Network operators join the switches in a rack into a ring that works as one. They need a short lead between the rear stack ports of two neighbouring switches. A technician fits it from the rear aisle, partly by feel, without tools or loose pieces. The switch must be able to identify the lead and sense that both sides of each plug are home.

The port is fixed:
- **Pocket:** 34 mm deep. It takes a body 44 wide, narrowing to 41 at 12.6 from the mouth and to 32.6 at two ledges, which stand 7.3 above the conductive floor. It is 19.2 high, with key reliefs of 1 mm below and 1.6 at one side.
- **Threads:** two M3, starting level with the floor and reached through 3.5 mm holes in the ledges, at opposite corners, 36 apart across and 12.8 in height.
- **Sockets:** three, 11.4 apart, each for a 1.0 mm card edge with 17 contacts a side at 0.8 pitch, in recesses for shrouds 7.8 x 17 and 31.5 deep, the middle one 18 high over its first 3.5 mm.

It is a mid-priced accessory: cost matters, but a dead ring costs more. The maker is a cable-assembly firm that assembles by hand and wants no long, slender cores in its tools.

| Target | Value |
|---|---|
| Volume | 200,000 a year |
| Length between mating tips | 500 ±25 mm |
| Data | 24 lanes of 10 Gbit/s, 100 ohm |
| Bend radius in use | 50 mm |
| Mass | 450 g at most |
| Pull on a cable | 80 N |
| Hand torque borne by a fastener | 0.5 N m |
| Push to seat a plug | 150 N at most |
| Plug upside down | stops at least 10 mm short of home |
| Identity supply | 3.3 V, 10 mA at most |
| Emissions | CISPR 32 Class A |

# The design

**Twenty-four lanes that still bend**

Each lead carries 24 lanes of 10 Gbit/s. A switch in the ring has two leads, so it sees 24 x 10 x 2 = 480 Gbit/s. Over half a metre I can do this with plain shielded copper pairs and no electronics in the signal path. The identity supply would not feed any.

One cable with all 24 pairs is the tidy answer. Eight pairs fit in a 6.8 mm cable, so 24 need about 6.8 x √3 = 11.8 mm. At six diameters that bends to 71 mm, and the brief asks for 50. Three cables of 6.8 mm bend to 41 mm, and each serves one socket. I take three.

A plug reaches 32 mm ahead of its shoulder and 54 behind it, and the cable's boot adds 11. Two plugs use 2 x 97 = 194 mm, which leaves about 306 mm of free cable.

**A plug that closes over soldered cables**

The port fixes the outside of the head: a stepped body and three upright noses. Inside, each nose holds a circuit card whose front edge enters the socket.

A one-piece housing, loaded from behind, can't trap the cables without a further rear plate. I split the head at mid-height instead. Cards, cables and strain reliefs drop into the lower half, and the upper half closes on them.

The fasteners pull hard on this body. At 0.5 N m an M3 screw gives about 0.5 / (0.2 x 0.003) = 830 N, on a seat of 12.5 mm². That is 67 MPa, above the yield of polycarbonate, so a plated plastic body loses. Machining 800,000 halves a year with grooves and windows takes too long. Die-cast zinc, nickel plated, bears the load and shields as well. Walls are 1.5 mm in the body and the cheeks of the noses 1.0. Outer faces have 1 degree of draft and the hollow inside 1.8.

The seam steps by 2.2 mm, up on one side and down on the other, so each half is deeper on its own thumbscrew's side. The pilot holes for the shell screws end below the thumbscrew's bore. The step makes them 5.6 mm deep, where a flat seam would leave 3.4. Four thread-forming M2 x 12 screws close a head, two from each face. Two pegs locate the halves, one in a round socket and one in a slot, so that a small difference in length between the castings doesn't jam them.

The ramp under the head and the lugs on one side fill the port's key reliefs. Upside down, they meet the port's mouth.

**Screws that stay in the plug**

The port offers M3 threads, so each head gets two captive thumbscrews, one through each half. A screw needs a stop at both ends: a 3.2 mm collar in front, which can't pass the step where the bore narrows to 2.8 mm, and a 5.5 mm grip behind. No one-piece screw can enter such a bore, so I make a shaft and a grip and join them through the casting with an M2.5 thread and retaining compound.

The bore runs 47 mm through the half. A core pin of 2.7 mm that long is just what the maker doesn't want. I open the middle of the bore with a slot in the outer face, and two short slides form the ends.

At home 4.35 mm of thread engage. The screw slides back 8.5 mm, so its tip clears the port's thread by about 4.1 mm while the head goes in. The grip is 33.5 mm long and reaches 22 mm past the boots, where fingers can get at it.

Each half has a land round its screw that stands 0.1 mm proud and seats on the port's ledge. The screw pulls straight through that land, so tightening one first doesn't cock the head.

**Holding the cards**

Cards are 1.0 mm FR4, with their edges in 1.25 mm grooves in the noses. Pushing a card into its contacts takes perhaps 40 N, which must not reach the solder. Four tabs on each card bear in windows of the shells. Their flanks share about 1.9 mm², so 40 N gives 21 MPa. Glue would need a jig and curing time; the tabs place the card as the shells close. A gable under each nose's roof leads the card into its groove. The noses' cheeks stand 1.5 mm ahead of the cards and guard their edges.

Each card carries four pairs a face. The solder lands of the two faces are 3 mm apart along the card. A pair changes face at the far end, so that transmit meets receive. The middle card also has a small memory that the switch reads for identity, at under 5 mA. Short fingers on the two outer cards report that both sides are home. Neither the memory nor the fingers are in the model yet.

A clear polycarbonate organiser on the card's rear edge holds the eight pairs in place for hand soldering. UV resin then covers the joints.

**Pull and shield at the cable's end**

The pull should go from jacket to casting. A TPE boot moulded on the jacket has a flange shut in just inside the shells' 2 mm rear wall. I size it for 90 N. The weld from the flange's front face to the boot's first slot is π x 6.8 x 8.9 = 190 mm², or 0.47 MPa. The flange bears on about 39 mm², or 2.3 MPa.

Crimping the braid would need a press at every bench. I fold it back over a brass ferrule, wind it with copper tape to 8.9 mm, and let a rib in the shells with 8.54 mm saddles pinch it. The ferrule keeps that squeeze off the pairs. At the front, a ring of 1.2 mm conductive silicone cord lies round the noses' root. The port's floor squeezes it to 0.9 mm, and the ledges set that gap.

**Making and assembly**

At these numbers the organisers and boots are moulded, the shafts cold headed with rolled threads, the grips turned from bar, and the ferrules sawn from stock tube. Cable, gasket, shell screws, tape, resin and labels are bought.

1. Cut three cables alike, mould on the boots and strip the ends.
2. Fit ferrules, fold back and tape the braid.
3. Thread the organisers, fit the cards and solder. Program and test, then pour the resin.
4. Put a shaft into each half from the front and screw on its grip from behind.
5. Lay cards and cables in the lower half, close the upper one and drive four screws.
6. Stretch on the gasket, test every lane and wrap on the labels.

**Check against the brief**

| Target | Verdict |
|---|---|
| Volume | processes chosen for 200,000 a year; cost not worked out |
| Length | met: 194 + 306 = 500 mm |
| Data | 24 lanes provided; impedance and error rate to be tested |
| Bend | met: 41 mm, if the bought cable is rated at six diameters |
| Mass | met by estimate: 400 g |
| Cable pull | to be tested; weld and flange are sized for 90 N |
| Torque | met: at 0.6 N m the seat sees 80 MPa, where die-cast zinc yields above 200, though the clamp lost to creep is to be tested; on the 1.95 mm core of the hardened shaft's M2.5 tail, 335 MPa of tension and 410 of shear combine to about 790, below the roughly 1,000 at which steel hardened to 36 HRC yields |
| Push | about 3 x 40 = 120 N expected for the cards; the gasket's squeeze over the last 0.3 mm comes on top, unless the screws draw it in; to be tested |
| Upside down | met: the lugs begin 11.6 mm inside the mouth when home, and the ramp lies deeper still |
| Identity | under 5 mA at 3.3 V expected; to be tested |
| Emissions | to be tested |
| No tools, no loose pieces | met: both screws are captive |

Two weak spots remain while a head is out of its port. A long grip on a thin shank is easy to reach but easy to bend. With the screw slid back, 36 N sideways at the grip's end puts about 36 x 42 / 1.53 = 990 MPa in the 2.5 mm shank, which is where it begins to bend. The noses' cheeks have no roof over their last 9.5 mm, because the socket enters there. I estimate that a cheek starts to bend at about 65 N on its tip, still to be tested. That is with both halves sharing the push. The seam splits the cheek, and the shallower part of an outer one bends at about 65 x 6.3 / 17 = 24 N. The port protects the cheeks and steadies the screws in use, but both spots stay open. Before release the grip must get shorter or the shank stronger, and the cheeks thicker as far as the socket allows. The buyer has yet to say what knocks an unplugged head must survive.

design.py (build123d, millimetres) builds the pieces and their assembly, and ends with product, the parts list, where each made piece names the folder of its shop programs. Its other words: bodies: what moves as one, the first standing still; joins: how the copies of a body hold; joints: a tree, each at 0 in the pose drawn; flexible: thin and springy; stops: copies that meet at the end of a range; cables: drawn only; order: each copy with the way it comes from, and how far; show: about six seconds of the product at work; stands: false if it is held, hung or bolted down; mounted: what a wall, door or bench holds; part_of: the larger machine; in_place: wound, tied or threaded where it sits; yearly: how many are made in a year; spec: the ratings, loads, sizes and flows of such a product; tools: tool points with their payload.

FILE: design.py
"""Switch stacking lead, 50 cm: three twinax cables between two die-cast heads."""
import math

from build123d import *


# A head: x across, y from its shoulder toward the cables, z from its middle plane.
# Each shell is drawn upright; widths hold at the foot of its stepped seam.
BODY_W, WING_W, SHOULDER_W, FACE_W = 44, 41, 32.6, 32.4
WING_Y, STEP_Y, REAR_Y = 6.5, 20.5, 54
TOP = 9.6
RAMP, RAMP_Y = 1, 16
CORNER_R, EDGE_R = 0.4, 0.3
DRAFT, CORE_DRAFT = 1, 1.8
SLOPE, CORE_SLOPE = math.tan(math.radians(DRAFT)), math.tan(math.radians(CORE_DRAFT))
SHUT_DRAFT = 4  # where a tool's cavity shuts on its core
SHUT_SLOPE = math.tan(math.radians(SHUT_DRAFT))
SEAM, SEAM_RUN = 2.2, 0.4
LUG_H, LUG_END_Y = 3.6, 33
LUG_STEPS = ((0.5, 21.5), (1.6, 27.5))  # how far each stands out, and where it begins
NOTCH_Z, NOTCH_Y = 4, 40.5
SLOT_W, SLOT_Y, SLOT_Z = 3.3, (15.5, 40.5), 4.5

# The port is the switch maker's own: a stepped pocket with the head's outline, which takes it in to the end of its lugs (34 deep).
# Ramp and lugs are its key: turned over, they strike the port's mouth 11 or more short of home, before any finger touches.
PORT_Y, STOP_Y = -0.9, WING_Y - 0.1  # the port's floor, and its two ledges, on which the lands round the thumbscrews seat

# Noses
NOSE_PITCH, NOSE_W, NOSE_TOP = 11.4, 7.8, 8.5
ROOF_Y, TIP_Y, COLLAR_Y = -22.5, -32, -0.8
CHEEK, ROOF = 1, 1.8
CHEEK_LEAD = (3.5, 1.8)
STRIP_W, STRIP_DEEP = 2.4, 0.15
PAD_W, PAD_Y, PAD_H = 5, (-4, -0.9), 0.45
WINDOW_W, WINDOW_L, WINDOW_YS = 1.4, 4.5, (-6.25, -19)
GASKET_D = 1.2
NECK, NECK_R, GASKET_BITE = 0.2, 0.5, 0.15  # the groove that the gasket snaps into
FUNNEL_Y, FUNNEL_Z = ROOF_Y + 1, (5, 7)  # the gable under a nose's roof that leads the card into its groove
NOSE_XS = (-NOSE_PITCH, 0, NOSE_PITCH)

WALL, ROOM_R, ROOT_R = 1.5, 1, 0.5
ROOM_W, BAY_Y = 31.6, (13, 44.5)
RIB_Y, RIB_LEAD, BACK_Y = (46.5, 49.2), 0.4, 52
SEAM_X, SEAM_JOG_Y = (NOSE_PITCH, 16.3), 30  # where the seam steps, in front and behind
POST_X, POST_YS, POST_D = NOSE_PITCH / 2, (6, 39), 4.2  # two of them locate the halves, with pegs in a socket and a slot
PEG_D, PEG_H, SOCKET_H, SHELL_PLAY = 2.4, 2, 2.5, 0.1
PEG_FLOAT = 0.25  # each way along the rear peg's slot
TONGUE_X, TONGUE_H = 19.6, 1  # the side walls lap between the screws

# Shell screws: thread-forming M2, heads to ISO 14581
SCREW_D, SCREW_L, SCREW_HEAD, SCREW_RIM, SCREW_SINK = 2, 12, 3.8, 0.3, 0.3  # thread and length
SCREWS = ((17.8, 10), (19, 47))
SCREW_HOLE = (2.3, 2.7, 4)  # at the seam, under the head and round it
PILOT_D, PILOT_Z = 1.8, 3.4

# Thumbscrews: ISO metric M3 x 0.5 into the switch
THUMB_X, THUMB_Z = 18, 6.4
THREAD_D, THREAD_PITCH, THREAD_L, POINT = 3, 0.5, 7, 0.4
BLANK_D = THREAD_D - 0.65 * THREAD_PITCH
CATCH_D, CATCH_SPAN = 3.2, (7.8, 8.8)  # the plain collar that keeps the screw captive
SHANK_D, SHAFT_L = 2.5, 71
GRIP_D, GRIP_L, GRIP_END_R, GRIP_EDGE = 5.5, 33.5, 2.2, 0.2
GRIP_HOLE, GRIP_HOLE_L, GRIP_CENTRE, GRIP_SEAT = 2.6, 4.5, 3, 12
TAIL_D, TAIL_PITCH, TAIL_SPAN, TAP_L = 2.5, 0.45, (5, 10), 10.8  # ISO metric M2.5 in the grip, from its mouth
TAIL_BLANK, TAP_DRILL = TAIL_D - 0.65 * TAIL_PITCH, TAIL_D - TAIL_PITCH
DOG_D, DOG_TIP = 1.9, 0.8  # the shaft's point, which bottoms in the grip
BORE_D, MOUTH_D, STROKE = 2.7, 3.35, 8.5
SEAT_D, SEAT_Y = 5.6, REAR_Y - 0.25  # the square spot that the grip bears on
DRILL_SLOPE = math.tan(math.radians(31))
GRIP_FLOOR = GRIP_SEAT + DOG_TIP / 2 * DRILL_SLOPE
HOME_Y = SEAT_Y + GRIP_SEAT - SHAFT_L
ENGAGED = PORT_Y - HOME_Y
MOUTH_Y = HOME_Y + STROKE + CATCH_SPAN[1] - (MOUTH_D - CATCH_D) / 2 * DRILL_SLOPE

# Cards: a 0.8 mm card edge, 1.0 thick, 17 fingers a side
CARD_T, CARD_H, CARD_TIP_Y, CARD_CORNER = 1, 14.6, -30.5, 1
FINGER_PITCH, BEVEL, BEVEL_ANGLE = 0.8, 0.9, 20
TAB_L, TAB_H = 4.3, 0.9
TAB_LEAD, RELIEF_R, RELIEF = 0.3, 0.5, 0.3  # the tabs' roots are relieved, so that their flanks bear
CARD_REAR_Y, CARD_PLAY = 20, 0.25
LAND_Y, LAND_STAGGER = 13, 1.5  # the solder lands of the two faces lie one behind the other
LANES = [k * FINGER_PITCH for k in (-6.5, -3.5, 3.5, 6.5)]
GROOVE_Z = (CARD_H + CARD_PLAY) / 2
ORGANISER_W, ORGANISER_L, ORGANISER_SLOT = 5.6, 4, 2
KEY_W, KEY_L, KEY_PLAY = 2, 3, 0.1  # the card's notch, which the organiser's web enters
CHANNEL_W, CHANNEL_H, CHANNEL_R, CHANNEL_TAPER = 3.4, 4.3, 0.5, 0.2  # at the cable's end
COVER_L, COVER_H, COVER_T = 8, 13.6, 1.4

# Cables: eight shielded pairs each
CABLE_D, CABLE_PITCH = 6.8, 10.5
SHIELD_D, CABLE_BORE = 5.3, 4.8
PAIR_D, PAIR_RING = 1, 1.6  # two wires and a drain in foil, as one round strand
BOOT_D, BOOT_L, BOOT_TAPER = 9, 11, 0.4
FLEX_YS, FLEX_W, FLEX_BRIDGE = (4.6, 6.9, 9.2), 0.8, 2  # the boot's slots, from the head's rear face
FLANGE_W, FLANGE_H, FLANGE_T, FLANGE_R, BOOT_BITE = 10.3, 11, 2.6, 0.6, 0.1
FERRULE_D, FERRULE_T, FERRULE_L = 8, 0.4, 7
WRAP_FREE, WRAP_D, WRAP_BITE = 8.9, 8.6, 0.03  # the braid, folded back and taped: as wound, and pinched by the rib
FLANGE_Y = (RIB_Y[1] + BACK_Y) / 2
JACKET_Y = FLANGE_Y - FLANGE_T / 2 - FERRULE_L
CABLE_END_Y = JACKET_Y - (WRAP_FREE - FERRULE_D) / 2
LABEL_T = 0.1
SERIAL_SPAN, TYPE_SPAN, TAG_SPAN = (55, 101), (123, 177), (240, 262)
CABLE_XS = (-CABLE_PITCH, 0, CABLE_PITCH)

LEFT = Pos(-100, 32, 18.5) * Rot(Z=-19) * Rot(Y=-24)
RIGHT = Pos(100.5, 0, TOP + RAMP) * Rot(Z=-4)
HEADS = (LEFT, RIGHT)
OVER, FOOT = Rot(Y=180), (Align.CENTER, Align.CENTER, Align.MIN)
ROUTES = (
    ((-65.5, 131.5, 19), (-28.5, 168.5, 23), (28, 173.5, 21), (77, 153, 19.5), (106.5, 109, 20)),
    ((-52, 136.5, 19.5), (-12.5, 174, 14.5), (37, 182, 11.5), (81, 157.5, 11), (101, 109.5, 13.5)),
    ((-46.5, 139.5, 28), (-4.5, 182.5, 30.5), (43.5, 184, 26.5), (76, 151.5, 28), (96, 108.5, 20.5)),
)
OUTER, MIDDLE, INNER = range(3)
THUMBS = ((LEFT, 0), (LEFT * OVER, 7), (RIGHT, 0), (RIGHT * OVER, 0))  # each with how far it stands back


def at(place, x, y, z):
    return (place * Pos(x, y, z)).position


def along(x, y, z=0):
    """A place whose z runs along the head's y."""
    return Location(Plane((x, y, z), x_dir=(0, 0, 1), z_dir=(0, 1, 0)))


def span(x0, x1, y0, y1):
    return [(x0, y0), (x1, y0), (x1, y1), (x0, y1)]


def both_sides(points):
    return [*points, *[(-x, y) for x, y in reversed(points)]]


def drafted(points, top, angle, corner=0, edge=0):
    """An outline drawn up from the foot of the seam, with draft."""
    foot = Plane.XY.offset(-SEAM)
    with BuildPart() as block:
        with BuildSketch(foot):
            Polygon(*points, align=None)
        extrude(amount=top + SEAM)
        draft(block.faces().filter_by(Plane.XY, reverse=True), foot, angle)
        if corner:
            fillet(block.edges().filter_by(Plane.XY, reverse=True), corner)
        if edge:
            fillet(block.edges().group_by(Axis.Z)[-1], edge)
    return block.part


def under_seam(side, reach=60):
    """All that lies under the seam, which steps down on the thumbscrew's side and up on the other. side: where the lug stands."""
    with BuildPart() as under:
        for x, way in zip(SEAM_X, (1, -1)):
            near, far = x - SEAM_RUN / 2, x + SEAM_RUN / 2
            with BuildSketch(Plane.XZ.offset(-SEAM_JOG_Y)):
                with Locations((-SHELL_PLAY / 2, 0)):
                    Polygon((-reach, -reach), (reach, -reach), (reach, SEAM), (far, SEAM), (near, 0), (-near, 0), (-far, -SEAM), (-reach, -SEAM), align=None)
            extrude(amount=way * 2 * reach)
        if side > 0:  # the upper shell's pegs
            with Locations(*[(POST_X, y, -PEG_H) for y in POST_YS]):
                Cone(PEG_D / 2 - PEG_H * CORE_SLOPE, PEG_D / 2, PEG_H, align=FOOT, mode=Mode.SUBTRACT)
        else:  # the lower shell's socket sets their place, and its slot only their direction
            with BuildSketch():
                with Locations((-POST_X, POST_YS[0])):
                    Circle((PEG_D + SHELL_PLAY) / 2)
                with Locations((-POST_X, POST_YS[1])):
                    SlotOverall(PEG_D + 2 * PEG_FLOAT, PEG_D + SHELL_PLAY, rotation=90)
            extrude(amount=SOCKET_H, taper=CORE_DRAFT)
        for way, play, mode in ((1, 0, Mode.SUBTRACT), (-1, SHELL_PLAY, Mode.ADD)):
            with BuildSketch(Plane.XY.offset(way * SEAM)):
                with Locations((way * (TONGUE_X - WALL / 2), sum(BAY_Y) / 2)):
                    Rectangle(WALL + 2 * play, BAY_Y[1] - BAY_Y[0] - 2 * (WALL - play))
            extrude(amount=-way * (TONGUE_H + play), mode=mode)
    return under.part


def shell_room(rise):
    """What the die's core forms in a shell."""
    front, bay, back = (width / 2 - WALL for width in (SHOULDER_W, WING_W, BODY_W))
    room, ceiling = ROOM_W / 2, TOP - WALL
    inside, ahead = NOSE_W / 2 - CHEEK, TIP_Y - 4
    groove, saddle = (CARD_T + CARD_PLAY) / 2, WRAP_D / 2 + RIB_LEAD
    gable = [(inside, -SEAM), (inside - (SEAM + FUNNEL_Z[0]) * CORE_SLOPE, FUNNEL_Z[0]), (groove, FUNNEL_Z[1]), (groove, GROOVE_Z)]
    with BuildPart() as core:
        plan = [(front, WALL), (front, WING_Y + WALL), (room, WING_Y + 2 * WALL), (room, RIB_Y[0])]
        add(drafted(both_sides(plan), ceiling, CORE_DRAFT, ROOM_R, ROOT_R))
        for x, end in ((bay, BAY_Y[1]), (SEAM_X[1] + ROOM_R, RIB_Y[0])):
            add(drafted(span(0, x, BAY_Y[0], end), ceiling, CORE_DRAFT, ROOM_R, ROOT_R))
        add(drafted(span(-room, back, RIB_Y[1], BACK_Y), ceiling + rise, CORE_DRAFT, ROOM_R, ROOT_R))
        for x, ys in ((bay, BAY_Y), (back, (RIB_Y[1], BACK_Y))):
            add(drafted(span(-x, 0, *ys), SLOT_Z - 1, CORE_DRAFT, ROOM_R, ROOT_R))
        if rise:
            add(drafted(span(-front, front, STEP_Y + 1, BAY_Y[1]), ceiling + rise, CORE_DRAFT, ROOM_R, ROOT_R))
        with Locations(*[(x, y, -SEAM) for x in (-POST_X, POST_X) for y in POST_YS]):
            Cone(POST_D / 2 - SEAM * CORE_SLOPE, POST_D / 2 + (TOP + rise) * CORE_SLOPE, SEAM + TOP + rise, align=FOOT, mode=Mode.SUBTRACT)
        fillet(core.edges(Select.LAST).filter_by_position(Axis.Z, ceiling - 0.01, TOP + rise), ROOT_R)
        for x in NOSE_XS:
            add(drafted(span(x - inside, x + inside, ahead, FUNNEL_Y), NOSE_TOP - ROOF, CORE_DRAFT, edge=ROOT_R))
            add(drafted(span(x - inside, x + inside, ahead, ROOF_Y + 0.3), NOSE_TOP, CORE_DRAFT))
            with BuildSketch(Plane.XZ.offset(-2 * WALL)):
                with Locations((x, 0)):
                    Polygon(*both_sides(gable), align=None)
            extrude(amount=2 * WALL + 1 - ROOF_Y)
        with BuildSketch(Plane.XZ.offset(-sum(RIB_Y) / 2)):
            with Locations(*[(x, 0) for x in CABLE_XS]):
                Circle(WRAP_D / 2 - WRAP_BITE)
                Polygon((-saddle, 0), (0, -WRAP_D / 2 + 1), (saddle, 0), (0, WRAP_D / 2 - 1), align=None)
        extrude(amount=2.5, both=True)
        with Locations(*[along(x, REAR_Y) for x in CABLE_XS]):
            Cylinder(BOOT_D / 2 - BOOT_BITE, 5)
        for x, y in SCREWS:
            with Locations((-x, y, -SEAM)):
                Cone(PILOT_D / 2 + 0.05, PILOT_D / 2 - 0.05, SEAM + PILOT_Z, align=FOOT)
    return core.part


def cheek_leads():
    """What the chamfers take off the cheeks, and off the die's core between them; the inner cheeks of the outer noses stay square."""
    nose, foot = NOSE_W / 2, NOSE_TOP - CHEEK_LEAD[1]
    with BuildPart() as lead:
        with BuildSketch(Plane.YZ):
            Polygon((TIP_Y, foot), (TIP_Y + CHEEK_LEAD[0], NOSE_TOP), (TIP_Y, NOSE_TOP), align=None)
        extrude(amount=nose, both=True)
        draft(lead.faces().filter_by(Axis.X), Plane.XY.offset(foot), -SHUT_DRAFT)
    return [Pos(x, 0) * lead.part for x in (-NOSE_PITCH - nose, 0, NOSE_PITCH + nose)]


def lug(side):
    with BuildPart() as steps:
        with BuildSketch() as plan:
            for out, y in LUG_STEPS:
                with Locations((side * out, 0)):
                    Rectangle(out + WALL, LUG_END_Y - y, align=(Align.MAX if side > 0 else Align.MIN, Align.MAX))
            fillet(plan.vertices(), EDGE_R + 0.1)
        extrude(amount=-LUG_H)
        fillet(steps.edges().filter_by(Plane.XY), EDGE_R)
    return steps.part


def pin(section):
    """A slide's pin on the thumbscrew's axis, from its radii along y."""
    with BuildPart() as core:
        with BuildSketch(Plane.XY.offset(THUMB_Z)):
            Polygon(*[(r - THUMB_X, y) for r, y in [(0, section[0][1]), *section, (0, section[-1][1])]], align=None)
        revolve(axis=Axis((-THUMB_X, 0, THUMB_Z), (0, 1, 0)))
    return core.part


def front_pin():
    """It cores the front bore, whose step keeps the screw captive."""
    mouth, start, end = MOUTH_D / 2, STOP_Y - 1, SLOT_Y[0] + 0.3
    bore = BORE_D / 2 + (end - MOUTH_Y) * SLOPE
    return pin([(mouth + (MOUTH_Y - start) * SLOPE, start), (mouth, MOUTH_Y), (bore, MOUTH_Y + (mouth - bore) * DRILL_SLOPE), (BORE_D / 2, end)])


def rear_pin():
    """It cores the rear bore and the grip's seat."""
    start = SLOT_Y[1] - 0.3
    return pin([(BORE_D / 2, start), (BORE_D / 2 + (SEAT_Y - start) * SLOPE, SEAT_Y), (SEAT_D / 2, SEAT_Y), (SEAT_D / 2, REAR_Y + 1)])


def land(inner):
    """The outline of the land round the thumbscrew, from x = -inner outward, in x and z."""
    outer, top = WING_W / 2 - 0.1, TOP - EDGE_R - 0.1
    lean = (top + SEAM) * SLOPE
    return [(-outer, -SEAM), (-inner, -SEAM), (lean - inner, top), (lean - outer, top)]


def screw_top(y, rise):
    return TOP + (rise if y > STEP_Y else 0) - SCREW_SINK


def shell_casting(side, rise):
    """Half a head as cast. side: where its lug stands; rise: the height of its ramp."""
    top, nose = TOP + rise, NOSE_W / 2
    with BuildPart() as shell:
        # Body, wings and shoulder
        plan = [(FACE_W / 2, -CORNER_R), (SHOULDER_W / 2, WING_Y), (WING_W / 2, WING_Y), (WING_W / 2, STEP_Y), (BODY_W / 2, STEP_Y), (BODY_W / 2, REAR_Y)]
        add(drafted(both_sides(plan), top, DRAFT, CORNER_R))
        if rise:
            with BuildSketch(Plane.YZ):
                Polygon((-1, TOP), (RAMP_Y, TOP), (STEP_Y - 1, top), (-1, top), align=None)
            extrude(amount=BODY_W, both=True, mode=Mode.SUBTRACT)
        upper = shell.edges().filter_by_position(Axis.Z, TOP - 0.01, top + 0.01)
        creases = [e for e in upper if e.length > WING_W / 2 and WING_Y < e.center().Y < STEP_Y]
        fillet([e for e in upper if e not in creases], EDGE_R)
        with BuildSketch(Plane.XZ.offset(-STOP_Y)):
            Polygon(*land(SHOULDER_W / 2 - WALL), align=None)
        extrude(amount=-1)

        # Lug and notch; both halves have them on the same side of the head, which tells its way up
        with Locations((side * BODY_W / 2, LUG_END_Y, top)):
            add(lug(side))
        with BuildSketch(Plane.XZ.offset(-NOTCH_Y)):
            floor = WING_W / 2 - (NOTCH_Z + SEAM) * SLOPE
            Polygon((side * WING_W / 2, -SEAM), (side * BODY_W, -SEAM), (side * BODY_W, NOTCH_Z), (side * floor, NOTCH_Z), align=None)
        extrude(amount=NOTCH_Y - RAMP_Y, mode=Mode.SUBTRACT)

        # Noses on their collar
        comb = [(nose, TIP_Y), (nose, COLLAR_Y), (NOSE_PITCH - nose, COLLAR_Y), (NOSE_PITCH - nose, TIP_Y), (NOSE_PITCH + nose, TIP_Y), (NOSE_PITCH + nose, 1)]
        add(drafted(both_sides(comb), NOSE_TOP, DRAFT, EDGE_R))
        add(cheek_leads(), mode=Mode.SUBTRACT)
        with Locations(*[(x, (TIP_Y - 1) / 2, NOSE_TOP) for x in NOSE_XS]):
            Box(STRIP_W, -TIP_Y - 1, 2 * STRIP_DEEP, mode=Mode.SUBTRACT)
        with Locations((0, sum(PAD_Y) / 2, NOSE_TOP)):
            Box(PAD_W, PAD_Y[1] - PAD_Y[0], 2 * PAD_H)

        # The gasket's groove, whose rear wall is the shoulder's face, square and flat to its edge
        with BuildSketch(Plane.XZ):
            Rectangle(BODY_W, BODY_W)
            with BuildSketch(mode=Mode.SUBTRACT) as neck:
                foot, high = NOSE_PITCH + nose - NECK, NOSE_TOP - NECK
                Polygon(*both_sides([(foot, -SEAM), (foot - (high + SEAM) * SLOPE, high)]), align=None)
                fillet(neck.vertices().group_by(Axis.Y)[-1], NECK_R)
        extrude(amount=GASKET_D, mode=Mode.SUBTRACT)

        add(shell_room(rise), mode=Mode.SUBTRACT)
        add(under_seam(side), mode=Mode.SUBTRACT)

        # Windows for the cards' tabs, the slot over the thumbscrew, seats of the shell screws
        with BuildSketch(Plane.XY.offset(GROOVE_Z)):
            with Locations(*[(x, y) for x in NOSE_XS for y in WINDOW_YS]):
                Rectangle(WINDOW_W, WINDOW_L)
        extrude(amount=ROOF, mode=Mode.SUBTRACT)
        with BuildSketch(Plane.XY.offset(top)):
            with Locations((-THUMB_X, sum(SLOT_Y) / 2)):
                RectangleRounded(SLOT_W, SLOT_Y[1] - SLOT_Y[0], 0.5)
        extrude(amount=SLOT_Z - top, taper=CORE_DRAFT, mode=Mode.SUBTRACT)
        fillet(shell.edges(Select.LAST).group_by(Axis.Z)[0], EDGE_R)
        add([front_pin(), rear_pin()], mode=Mode.SUBTRACT)
        for x, y in SCREWS:
            foot, neck, head = (size / 2 for size in SCREW_HOLE)
            apex = screw_top(y, rise) - SCREW_RIM - SCREW_HEAD / 2
            with BuildSketch(Plane.XZ.offset(-y)):
                seat = [(0, SEAM), (foot, SEAM), (neck, apex + neck), (head, apex + head), (head, top), (0, top)]
                Polygon(*[(x + r, h) for r, h in seat], align=None)
            revolve(axis=Axis((x, y, 0), (0, 0, 1)), mode=Mode.SUBTRACT)
    return shell.part


def make_upper_shell():
    return shell_casting(1, 0)


def make_lower_shell():
    return shell_casting(-1, RAMP)


def shaft_section(thread, tail):
    """Tip, collar, shank and tail, with these diameters over its two threads."""
    blank, catch, shank, root, dog = BLANK_D / 2, CATCH_D / 2, SHANK_D / 2, TAIL_BLANK / 2, DOG_D / 2
    (start, end), (first, last) = CATCH_SPAN, (SHAFT_L - GRIP_SEAT + z for z in TAIL_SPAN)
    section = [
        (0, 0), (THREAD_D / 2 - POINT, 0), (thread / 2, POINT), (thread / 2, THREAD_L), (blank, THREAD_L),
        (blank, start), (catch, start), (catch, end), (shank, end + (catch - shank) * DRILL_SLOPE),
        (shank, first - 1), (root, first - 0.7), (root, first), (tail / 2, first), (tail / 2, last - 0.3), (dog, last),
        (dog, SHAFT_L - (dog - DOG_TIP / 2) * DRILL_SLOPE), (DOG_TIP / 2, SHAFT_L), (0, SHAFT_L)]
    return list(dict.fromkeys(section))


def make_screw_shaft():
    with BuildPart() as shaft:
        with BuildSketch(Plane.XZ):
            Polygon(*shaft_section(THREAD_D, TAIL_D), align=None)
        revolve(axis=Axis.Z)
    return shaft.part


def make_screw_grip():
    """Diamond knurled from end to end. It is screwed on until the shaft bottoms, at 0.7 N m, with retaining compound on seat and thread."""
    hole, tap, drill = GRIP_HOLE / 2, TAIL_D / 2, TAP_DRILL / 2
    with BuildPart() as grip:
        Cylinder(GRIP_D / 2, GRIP_L, align=FOOT)
        fillet(grip.edges().sort_by(Axis.Z)[-1], GRIP_END_R)
        chamfer(grip.edges().sort_by(Axis.Z)[0], GRIP_EDGE)
        with BuildSketch(Plane.XZ):
            lead = (GRIP_CENTRE / 2 - hole) / math.tan(math.radians(30))
            Polygon((0, 0), (GRIP_CENTRE / 2, 0), (hole, lead), (hole, GRIP_HOLE_L), (tap, GRIP_HOLE_L), (tap, TAP_L), (drill, TAP_L),
                    (drill, GRIP_FLOOR - drill * DRILL_SLOPE), (0, GRIP_FLOOR), align=None)
        revolve(axis=Axis.Z, mode=Mode.SUBTRACT)
    return grip.part

def card_outline():
    """x runs along the head's y, and y along its z."""
    with BuildSketch() as outline:
        with Locations(((CARD_TIP_Y + CARD_REAR_Y) / 2, 0)):
            Rectangle(CARD_REAR_Y - CARD_TIP_Y, CARD_H)
        chamfer(outline.vertices().group_by(Axis.X)[0], CARD_CORNER)
        with Locations(*[(y, 0) for y in WINDOW_YS]):
            Rectangle(TAB_L, CARD_H + 2 * TAB_H)
        rows = outline.vertices().group_by(Axis.Y)
        chamfer(rows[0] + rows[-1], TAB_LEAD)
        for y in WINDOW_YS:
            with Locations((y, 0)), GridLocations(TAB_L + 2 * RELIEF_R, CARD_H + 2 * (RELIEF_R - RELIEF), 2, 2):
                Circle(RELIEF_R, mode=Mode.SUBTRACT)
        with Locations((CARD_REAR_Y, 0)):
            SlotOverall(2 * KEY_L, KEY_W, mode=Mode.SUBTRACT)
    return outline.sketch


def make_paddle_card():
    drop = BEVEL * math.tan(math.radians(BEVEL_ANGLE))
    with BuildPart() as card:
        extrude(card_outline(), amount=CARD_T)
        with BuildSketch(Plane.XZ):
            Polygon((CARD_TIP_Y, 0), (CARD_TIP_Y + BEVEL, 0), (CARD_TIP_Y, drop), align=None)
            Polygon((CARD_TIP_Y, CARD_T - drop), (CARD_TIP_Y + BEVEL, CARD_T), (CARD_TIP_Y, CARD_T), align=None)
        extrude(amount=CARD_H, both=True, mode=Mode.SUBTRACT)
    return card.part


def make_memory_card():
    return make_paddle_card()


def organiser_channels():
    """Two channels, with a pair in each of their corners; they widen toward the cable, where the pairs go in, most where the card's slot crosses them."""
    with BuildPart() as channels:
        for lanes in (LANES[:2], LANES[2:]):
            for z, less in ((0, CHANNEL_TAPER), (ORGANISER_L, 0)):
                with BuildSketch(Plane((sum(lanes) / 2, 0, z))):
                    RectangleRounded(CHANNEL_H - 2 * (ORGANISER_L - z) * SHUT_SLOPE, CHANNEL_W - less, CHANNEL_R - less / 2)
            loft()
    return channels.part


def make_pair_organiser():
    """The card's rear edge bottoms in its slot, and the web across the slot centres it in the card's notch."""
    with BuildPart() as organiser:
        Box(CARD_H, ORGANISER_W, ORGANISER_L, align=FOOT)
        draft(organiser.faces().filter_by(Plane.XY, reverse=True), Plane.XY.offset(ORGANISER_L), -DRAFT)
        fillet(organiser.edges().filter_by(Plane.XY, reverse=True), CHANNEL_R)
        with BuildSketch():
            Rectangle(2 * CARD_H, CARD_T + KEY_PLAY)
            Rectangle(KEY_W - KEY_PLAY, ORGANISER_W, mode=Mode.SUBTRACT)
        extrude(amount=ORGANISER_SLOT, mode=Mode.SUBTRACT)
        add(organiser_channels(), mode=Mode.SUBTRACT)
    return organiser.part


def make_joint_cover():
    with BuildPart() as cover:
        Box(COVER_L, COVER_H, COVER_T, align=FOOT)
        fillet(cover.edges().group_by(Axis.Z)[-1], 1)
    return cover.part


def make_boot():
    """Moulded on the jacket, to which it welds. Its flange takes the cable's pull to the shells' rear wall, and meets its neighbour's against twist."""
    root, outer = FLANGE_Y - REAR_Y, BOOT_D / 2
    with BuildPart() as boot:
        with BuildSketch(Plane.YZ):
            Polygon((0, root), (outer, root), (outer, FLEX_YS[-1]), (outer - BOOT_TAPER, BOOT_L), (0, BOOT_L), align=None)
        revolve(axis=Axis.Z)
        with BuildSketch(Plane.YZ.shift_origin((0, 0, root))):
            RectangleRounded(FLANGE_W, FLANGE_T, FLANGE_R)
        extrude(amount=FLANGE_H / 2, both=True, taper=CORE_DRAFT)
        for row, y in enumerate(FLEX_YS):
            with BuildSketch(Plane.XY.offset(y)):
                Circle(BOOT_D)
                Rectangle(2 * BOOT_D, FLEX_BRIDGE, rotation=90 * row, mode=Mode.SUBTRACT)
            extrude(amount=FLEX_W / 2, both=True, mode=Mode.SUBTRACT)
        Hole(CABLE_D / 2)
    return boot.part


def make_ferrule():
    """It slips over the jacket and lies under the braid, so that the shells' rib can't crush the pairs."""
    with BuildPart() as ferrule:
        Cylinder(FERRULE_D / 2, FERRULE_L, align=FOOT)
        Hole(FERRULE_D / 2 - FERRULE_T)
    return ferrule.part


def make_braid_wrap():
    """The braid turns back round the ferrule's end, and so shuts it in against the boot."""
    fold, rib, end = CABLE_END_Y - JACKET_Y, RIB_Y[0] - JACKET_Y - 0.3, FERRULE_L - 0.2
    with BuildPart() as wrap:
        with BuildSketch(Plane.XZ) as section:
            Polygon((SHIELD_D / 2, 0), (SHIELD_D / 2, fold), (WRAP_FREE / 2, fold), (WRAP_FREE / 2, rib - 0.3), (WRAP_D / 2, rib), (WRAP_D / 2, end),
                    (FERRULE_D / 2, end), (FERRULE_D / 2, 0), align=None)
            fillet(section.vertices().sort_by_distance((WRAP_FREE / 2, fold))[0], -fold)
        revolve(axis=Axis.Z)
    return wrap.part


def make_gasket():
    """Cord, spliced to a ring a little smaller than its groove; the port's floor squeezes it by a quarter against the shoulder."""
    wide, high = (2 * (size - NECK - GASKET_BITE) + GASKET_D for size in (NOSE_PITCH + NOSE_W / 2 - NOSE_TOP * SLOPE, NOSE_TOP))
    with BuildPart() as gasket:
        with BuildSketch(mode=Mode.PRIVATE) as ring:
            RectangleRounded(wide, high, GASKET_D / 2 + NECK_R)
        with BuildSketch(Plane.XZ):
            with Locations((wide / 2, 0)):
                Circle(GASKET_D / 2)
        sweep(path=ring.wire())
    return gasket.part


def make_shell_screw():
    head, shank = SCREW_HEAD / 2, SCREW_D / 2
    with BuildPart() as screw:
        with BuildSketch(Plane.XZ):
            Polygon((0, -SCREW_L), (shank - 0.3, -SCREW_L), (shank, 0.6 - SCREW_L), (shank, shank - head - SCREW_RIM), (head, -SCREW_RIM), (head, 0), (0, 0), align=None)
        revolve(axis=Axis.Z)
        with BuildSketch():  # hexalobular socket T6
            Circle(0.88)
            with PolarLocations(0.95, 6):
                Circle(0.32, mode=Mode.SUBTRACT)
        extrude(amount=-0.7, mode=Mode.SUBTRACT)
    return screw.part


def route(k):
    """A cable's centre line from its left boot to its right one."""
    x = CABLE_XS[k]
    return Spline(at(LEFT, x, REAR_Y + BOOT_L, 0), *ROUTES[k], at(RIGHT, -x, REAR_Y + BOOT_L, 0), tangents=(Plane(LEFT).y_dir, -Plane(RIGHT).y_dir)).edge()


def sleeve(path, outer, inner):
    with BuildPart() as tube:
        with BuildSketch(Plane(path @ 0, z_dir=path % 0)):
            Circle(outer / 2)
            Circle(inner / 2, mode=Mode.SUBTRACT)
        sweep(path=path)
    return tube.part


def make_cable(k):
    """Jacket and shield, with the jacket stripped at both ends."""
    x, free = CABLE_XS[k], route(k)
    ends = Edge.make_line(at(LEFT, x, CABLE_END_Y, 0), free @ 0), Edge.make_line(free @ 1, at(RIGHT, -x, CABLE_END_Y, 0))
    with BuildPart() as cable:
        add(sleeve(Wire([ends[0], free, ends[1]]), CABLE_D, CABLE_BORE))
        for place in (LEFT * along(x, CABLE_END_Y), RIGHT * along(-x, CABLE_END_Y)):
            with BuildSketch(Plane(place)):
                Circle(CABLE_D)
                Circle(SHIELD_D / 2, mode=Mode.SUBTRACT)
            extrude(amount=JACKET_Y - CABLE_END_Y, both=True, mode=Mode.SUBTRACT)
    return cable.part


def make_label(k, ends):
    free = route(k)
    return sleeve(free.trim(*(s / free.length for s in ends)), CABLE_D + 2 * LABEL_T, CABLE_D)


def pair(k, face, lane):
    """One pair from its lands on the left card to those on the right. It changes face, so transmit meets receive."""
    angle = math.radians(45 * lane - 67.5)
    u, v = face * PAIR_RING * math.cos(angle), PAIR_RING * math.sin(angle)

    def tail(head, hand):
        x = hand * (NOSE_XS[k] + face * (CARD_T + PAIR_D) / 2)
        spots = [(x, LAND_Y - hand * face * LAND_STAGGER, LANES[lane]), (x, CARD_REAR_Y + ORGANISER_L, LANES[lane]), (hand * (CABLE_XS[k] + u), CABLE_END_Y - 2, v), (hand * (CABLE_XS[k] + u), REAR_Y + BOOT_L, v)]
        return [["frame", at(head, *p), hand * Plane(head).y_dir] for p in spots[::hand]]

    free = route(k)
    frames = [Plane(free @ t, x_dir=(free % t).cross(Vector(0, 0, 1)), z_dir=free % t) for t in (i / 16 for i in range(1, 16))]
    return [*tail(LEFT, 1), *[["frame", f.origin + f.x_dir * u - f.y_dir * v, f.z_dir] for f in frames], *tail(RIGHT, -1)]


def on_card(x, y=0):
    return Pos(x, y) * Location(Plane.YZ)


if __name__ == "__main__":
    upper, lower, screw, card = make_upper_shell(), make_lower_shell(), make_shell_screw(), make_paddle_card()
    shaft, grip, gasket = make_screw_shaft(), make_screw_grip(), make_gasket()
    organiser, cover, boot, ferrule, wrap = make_pair_organiser(), make_joint_cover(), make_boot(), make_ferrule(), make_braid_wrap()
    assembly = Compound(children=[
        *[head * OVER * lower for head in HEADS],  # Lower shell
        *[head * upper for head in HEADS],  # Upper shell
        *[head * turn * Pos(x, y, screw_top(y, rise)) * screw for head in HEADS for turn, rise in ((Rot(), 0), (OVER, RAMP)) for x, y in SCREWS],  # Shell screw
        *[head * on_card(x - CARD_T / 2) * card for head in HEADS for x in NOSE_XS[::2]],  # Paddle card
        *[head * on_card(-CARD_T / 2) * make_memory_card() for head in HEADS],  # Memory card
        *[head * along(x, CARD_REAR_Y - ORGANISER_SLOT) * organiser for head in HEADS for x in NOSE_XS],  # Pair organiser
        *[head * Pos(x, 0) * turn * on_card(CARD_T / 2, LAND_Y) * cover for head in HEADS for x in NOSE_XS for turn in (Rot(), OVER)],  # Joint cover
        *[head * along(x, REAR_Y) * boot for head in HEADS for x in CABLE_XS],  # Boot
        *[head * along(x, JACKET_Y) * ferrule for head in HEADS for x in CABLE_XS],  # Ferrule
        *[head * along(x, JACKET_Y) * wrap for head in HEADS for x in CABLE_XS],  # Braid wrap
        *[head * Pos(0, -GASKET_D / 2) * Rot(X=90) * gasket for head in HEADS],  # Gasket
        *[half * along(-THUMB_X, HOME_Y + back, THUMB_Z) * shaft for half, back in THUMBS],  # Screw shaft
        *[half * along(-THUMB_X, SEAT_Y + back, THUMB_Z) * grip for half, back in THUMBS],  # Screw grip
        Location() * make_cable(OUTER),  # Outer cable-1
        Location() * make_cable(MIDDLE),  # Middle cable-1
        Location() * make_cable(INNER),  # Inner cable-1
        Location() * make_label(INNER, SERIAL_SPAN),  # Serial label-1
        Location() * make_label(INNER, TYPE_SPAN),  # Type label-1
        Location() * make_label(OUTER, TAG_SPAN),  # Outer tag-1
        Location() * make_label(MIDDLE, TAG_SPAN),  # Middle tag-1
        Location() * make_label(INNER, TAG_SPAN),  # Inner tag-1
    ])

CABLES = ("Outer cable-1", "Middle cable-1", "Inner cable-1")
LABELS = {"Serial label-1": INNER, "Type label-1": INNER, "Outer tag-1": OUTER, "Middle tag-1": MIDDLE, "Inner tag-1": INNER}
CARDS = ("Paddle card-1", "Memory card-1", "Paddle card-2", "Paddle card-3", "Memory card-2", "Paddle card-4")
SHELLS = ("Upper shell-1", "Lower shell-1", "Upper shell-2", "Lower shell-2")
THUMB_NAMES = ("left upper screw", "left lower screw", "right upper screw", "right lower screw")


def copies(name, first, count):
    return [f"{name}-{first + i + 1}" for i in range(count)]


def shell_steps(n):
    """A shell takes its shaft from the front, and the grip is screwed on from behind while a collet holds the shaft's tip."""
    back = Plane(THUMBS[n][0]).y_dir
    return {"group": f"half {n + 1}", "steps": [
        {"put": [SHELLS[n]]},
        {"put": [f"Screw shaft-{n + 1}"], "from": -back, "travel": 105},
        {"put": [f"Screw grip-{n + 1}"], "from": back, "travel": 15}]}


def head_steps(h):
    front, up = -Plane(HEADS[h]).y_dir, Plane(HEADS[h]).z_dir
    return [
        *[{"put": [name], "in_place": "poured"} for name in copies("Boot", 3 * h, 3)],
        {"put": copies("Ferrule", 3 * h, 3), "from": front, "travel": 10},
        {"put": copies("Braid wrap", 3 * h, 3), "in_place": "wound"},
        {"put": copies("Pair organiser", 3 * h, 3), "from": front, "travel": 10},
        {"put": CARDS[3 * h:3 * h + 3], "from": front, "travel": 10},
        {"put": copies("Joint cover", 6 * h, 6), "in_place": "poured"},
        shell_steps(2 * h + 1), {"put": [f"@half {2 * h + 2}"], "from": -up, "travel": 25},
        shell_steps(2 * h), {"put": [f"@half {2 * h + 1}"], "from": up, "travel": 25},
        {"put": copies("Shell screw", 4 * h, 2), "from": up, "travel": 15},
        {"put": copies("Shell screw", 4 * h + 2, 2), "from": -up, "travel": 15},
        {"put": [f"Gasket-{h + 1}"], "from": front, "travel": 35}]


product = {
    "name": "Switch stacking cable, 50 cm",
    "yearly": 200000,
    "pieces": {
        "Upper shell": {"folder": "upper_shell", "material": "zinc", "finish": "nickel"},
        "Lower shell": {"folder": "lower_shell", "material": "zinc", "finish": "nickel"},
        "Paddle card": {"folder": "paddle_card", "material": "FR4", "finish": "green"},
        "Memory card": {"folder": "memory_card", "material": "FR4", "finish": "green"},
        "Pair organiser": {"folder": "pair_organiser", "material": "PC V0", "finish": "clear"},
        "Boot": {"folder": "boot", "material": "TPE", "finish": "#2b2e34 rubber"},
        "Ferrule": {"folder": "ferrule", "material": "brass C260", "finish": "tin"},
        "Screw shaft": {"folder": "screw_shaft", "material": "bolt steel 23MnB4", "finish": "nickel", "threads": [
            {"male": True, "d": THREAD_D, "pitch": THREAD_PITCH, "from": [0, 0, 0], "to": [0, 0, THREAD_L]},
            {"male": True, "d": TAIL_D, "pitch": TAIL_PITCH, "from": [0, 0, SHAFT_L - GRIP_SEAT + TAIL_SPAN[0]], "to": [0, 0, SHAFT_L - GRIP_SEAT + TAIL_SPAN[1]]}]},
        "Screw grip": {"folder": "screw_grip", "material": "free-cutting steel 11SMnPb30", "finish": "nickel", "threads": [
            {"male": False, "d": TAIL_D, "pitch": TAIL_PITCH, "from": [0, 0, GRIP_HOLE_L], "to": [0, 0, TAP_L]}]},
        "Gasket": {"bought": f"EMI gasket cord {GASKET_D} mm, conductive nickel-graphite silicone, 0.1 ohm cm, spliced to a ring",
                   "material": "silicone", "finish": "#9c9a92 rubber", "grams": 0.2},
        "Shell screw": {"bought": "thread-forming screw M2 x 12, countersunk, hexalobular T6", "material": "steel", "finish": "nickel", "grams": 0.3,
                        "threads": [{"male": True, "d": SCREW_D, "pitch": -0.4, "from": [0, 0, -1.2], "to": [0, 0, -SCREW_L]}]},
        "Braid wrap": {"bought": "copper foil tape, wound over the folded-back braid", "material": "copper", "finish": "copper", "grams": 0.3},
        "Joint cover": {"bought": "UV-curing resin", "material": "resin", "finish": "clear", "grams": 0.1},
        **{name[:-2]: {"bought": f"twinax cable, 8 shielded pairs 30 AWG, 100 ohm, {CABLE_D} mm ({name[:-2].lower()})", "material": "TPE", "finish": "#2b2e34 rubber", "grams": 22} for name in CABLES},
        **{name[:-2]: {"bought": f"self-adhesive wrap label ({name[:-2].lower()})", "material": "PET", "finish": "#e4edf6 plastic", "grams": 0.1, "flexible": True} for name in LABELS},
    },
    "bodies": {"frame": [], **{name: [f"Screw shaft-{n + 1}", f"Screw grip-{n + 1}"] for n, name in enumerate(THUMB_NAMES)}},
    "joins": [
        *[[f"Screw shaft-{n}", f"Screw grip-{n}", "glue"] for n in range(1, 5)],  # it locks their thread
        *[[f"Boot-{n + 1}", name, "overmould"] for n, name in enumerate(CABLES + CABLES[::-1])],
        *[[f"Braid wrap-{n}", f"Ferrule-{n}", "glue"] for n in range(1, 7)],  # the tape sticks to the cable's own braid, which lies bare on the ferrule
        *[[f"Pair organiser-{n + 1}", name, "glue"] for n, name in enumerate(CARDS)],
        *[[f"Joint cover-{n + 1}", CARDS[n // 2], "glue"] for n in range(12)],
        *[[name, CABLES[k], "glue"] for name, k in LABELS.items()],
    ],
    # Free in the head, each screw turns and slides; in the switch's thread, which holds it, its last 4 mm go by the pitch
    "joints": [{"name": name, "type": "turn-slide", "on": "frame", "moves": name, "at": at(half, -THUMB_X, REAR_Y, THUMB_Z), "axis": Plane(half).y_dir,
                "range": [-back, STROKE - back]} for name, (half, back) in zip(THUMB_NAMES, THUMBS)],
    "stops": [{"joint": f"{name}.slide", "at": end - THUMBS[n][1], "between": [f"{piece}-{n + 1}", SHELLS[n]]}
              for n, name in enumerate(THUMB_NAMES) for end, piece in ((0, "Screw grip"), (STROKE, "Screw shaft"))],
    # The bought cables' own pairs: wires and drains are soldered to the cards' lands before the resin is poured
    "cables": [{"d": PAIR_D, "finish": "#5b8fd0 plastic", "through": pair(k, face, lane)} for k in range(3) for face in (1, -1) for lane in range(4)],
    "order": [{"put": CABLES}, *head_steps(0), *head_steps(1), {"put": list(LABELS), "in_place": "wound"}],
    "show": [
        {"move": {f"{name}.slide": STROKE - back for name, (_, back) in zip(THUMB_NAMES, THUMBS)}, "seconds": 1},
        {"move": {f"{name}.slide": ENGAGED - back for name, (_, back) in zip(THUMB_NAMES, THUMBS)}, "seconds": 1},
        {"move": {f"{name}.{way}": to for name, (_, back) in zip(THUMB_NAMES, THUMBS) for way, to in (("slide", -back), ("turn", -360 * ENGAGED / THREAD_PITCH))}, "seconds": 4, "steady": True},
    ],
    "stands": False, "mounted": ["Lower shell-1", "Lower shell-2"],  # in use each head sits in a port of its own, where a thumbscrew holds each of its two shells
    "part_of": "stack of network switches",
    "spec": {
        "grams": 400, "volts": 3.3, "watts": 0.02,
        "mates": [["Screw shaft-1", "M3"]],
        # The whole head is gripped, and both of its screws release it
        "swap": {"pull": Plane(RIGHT).y_dir, "grip": "Upper shell-2", "release": "right upper screw", "tools": False, "undo": ["Screw shaft-3", "Screw shaft-4"]},
        "loads": [{"on": "Middle cable-1", "newtons": 90, "way": Plane(RIGHT).y_dir, "at": at(RIGHT, 0, REAR_Y + BOOT_L, 0)},
                  {"on": "Memory card-2", "newtons": 40, "way": Plane(RIGHT).y_dir},
                  {"on": "Screw grip-3", "newtons": 100, "way": Plane(RIGHT).y_dir}, {"joint": "right upper screw.turn", "newton_metres": 0.6}],
    },
}
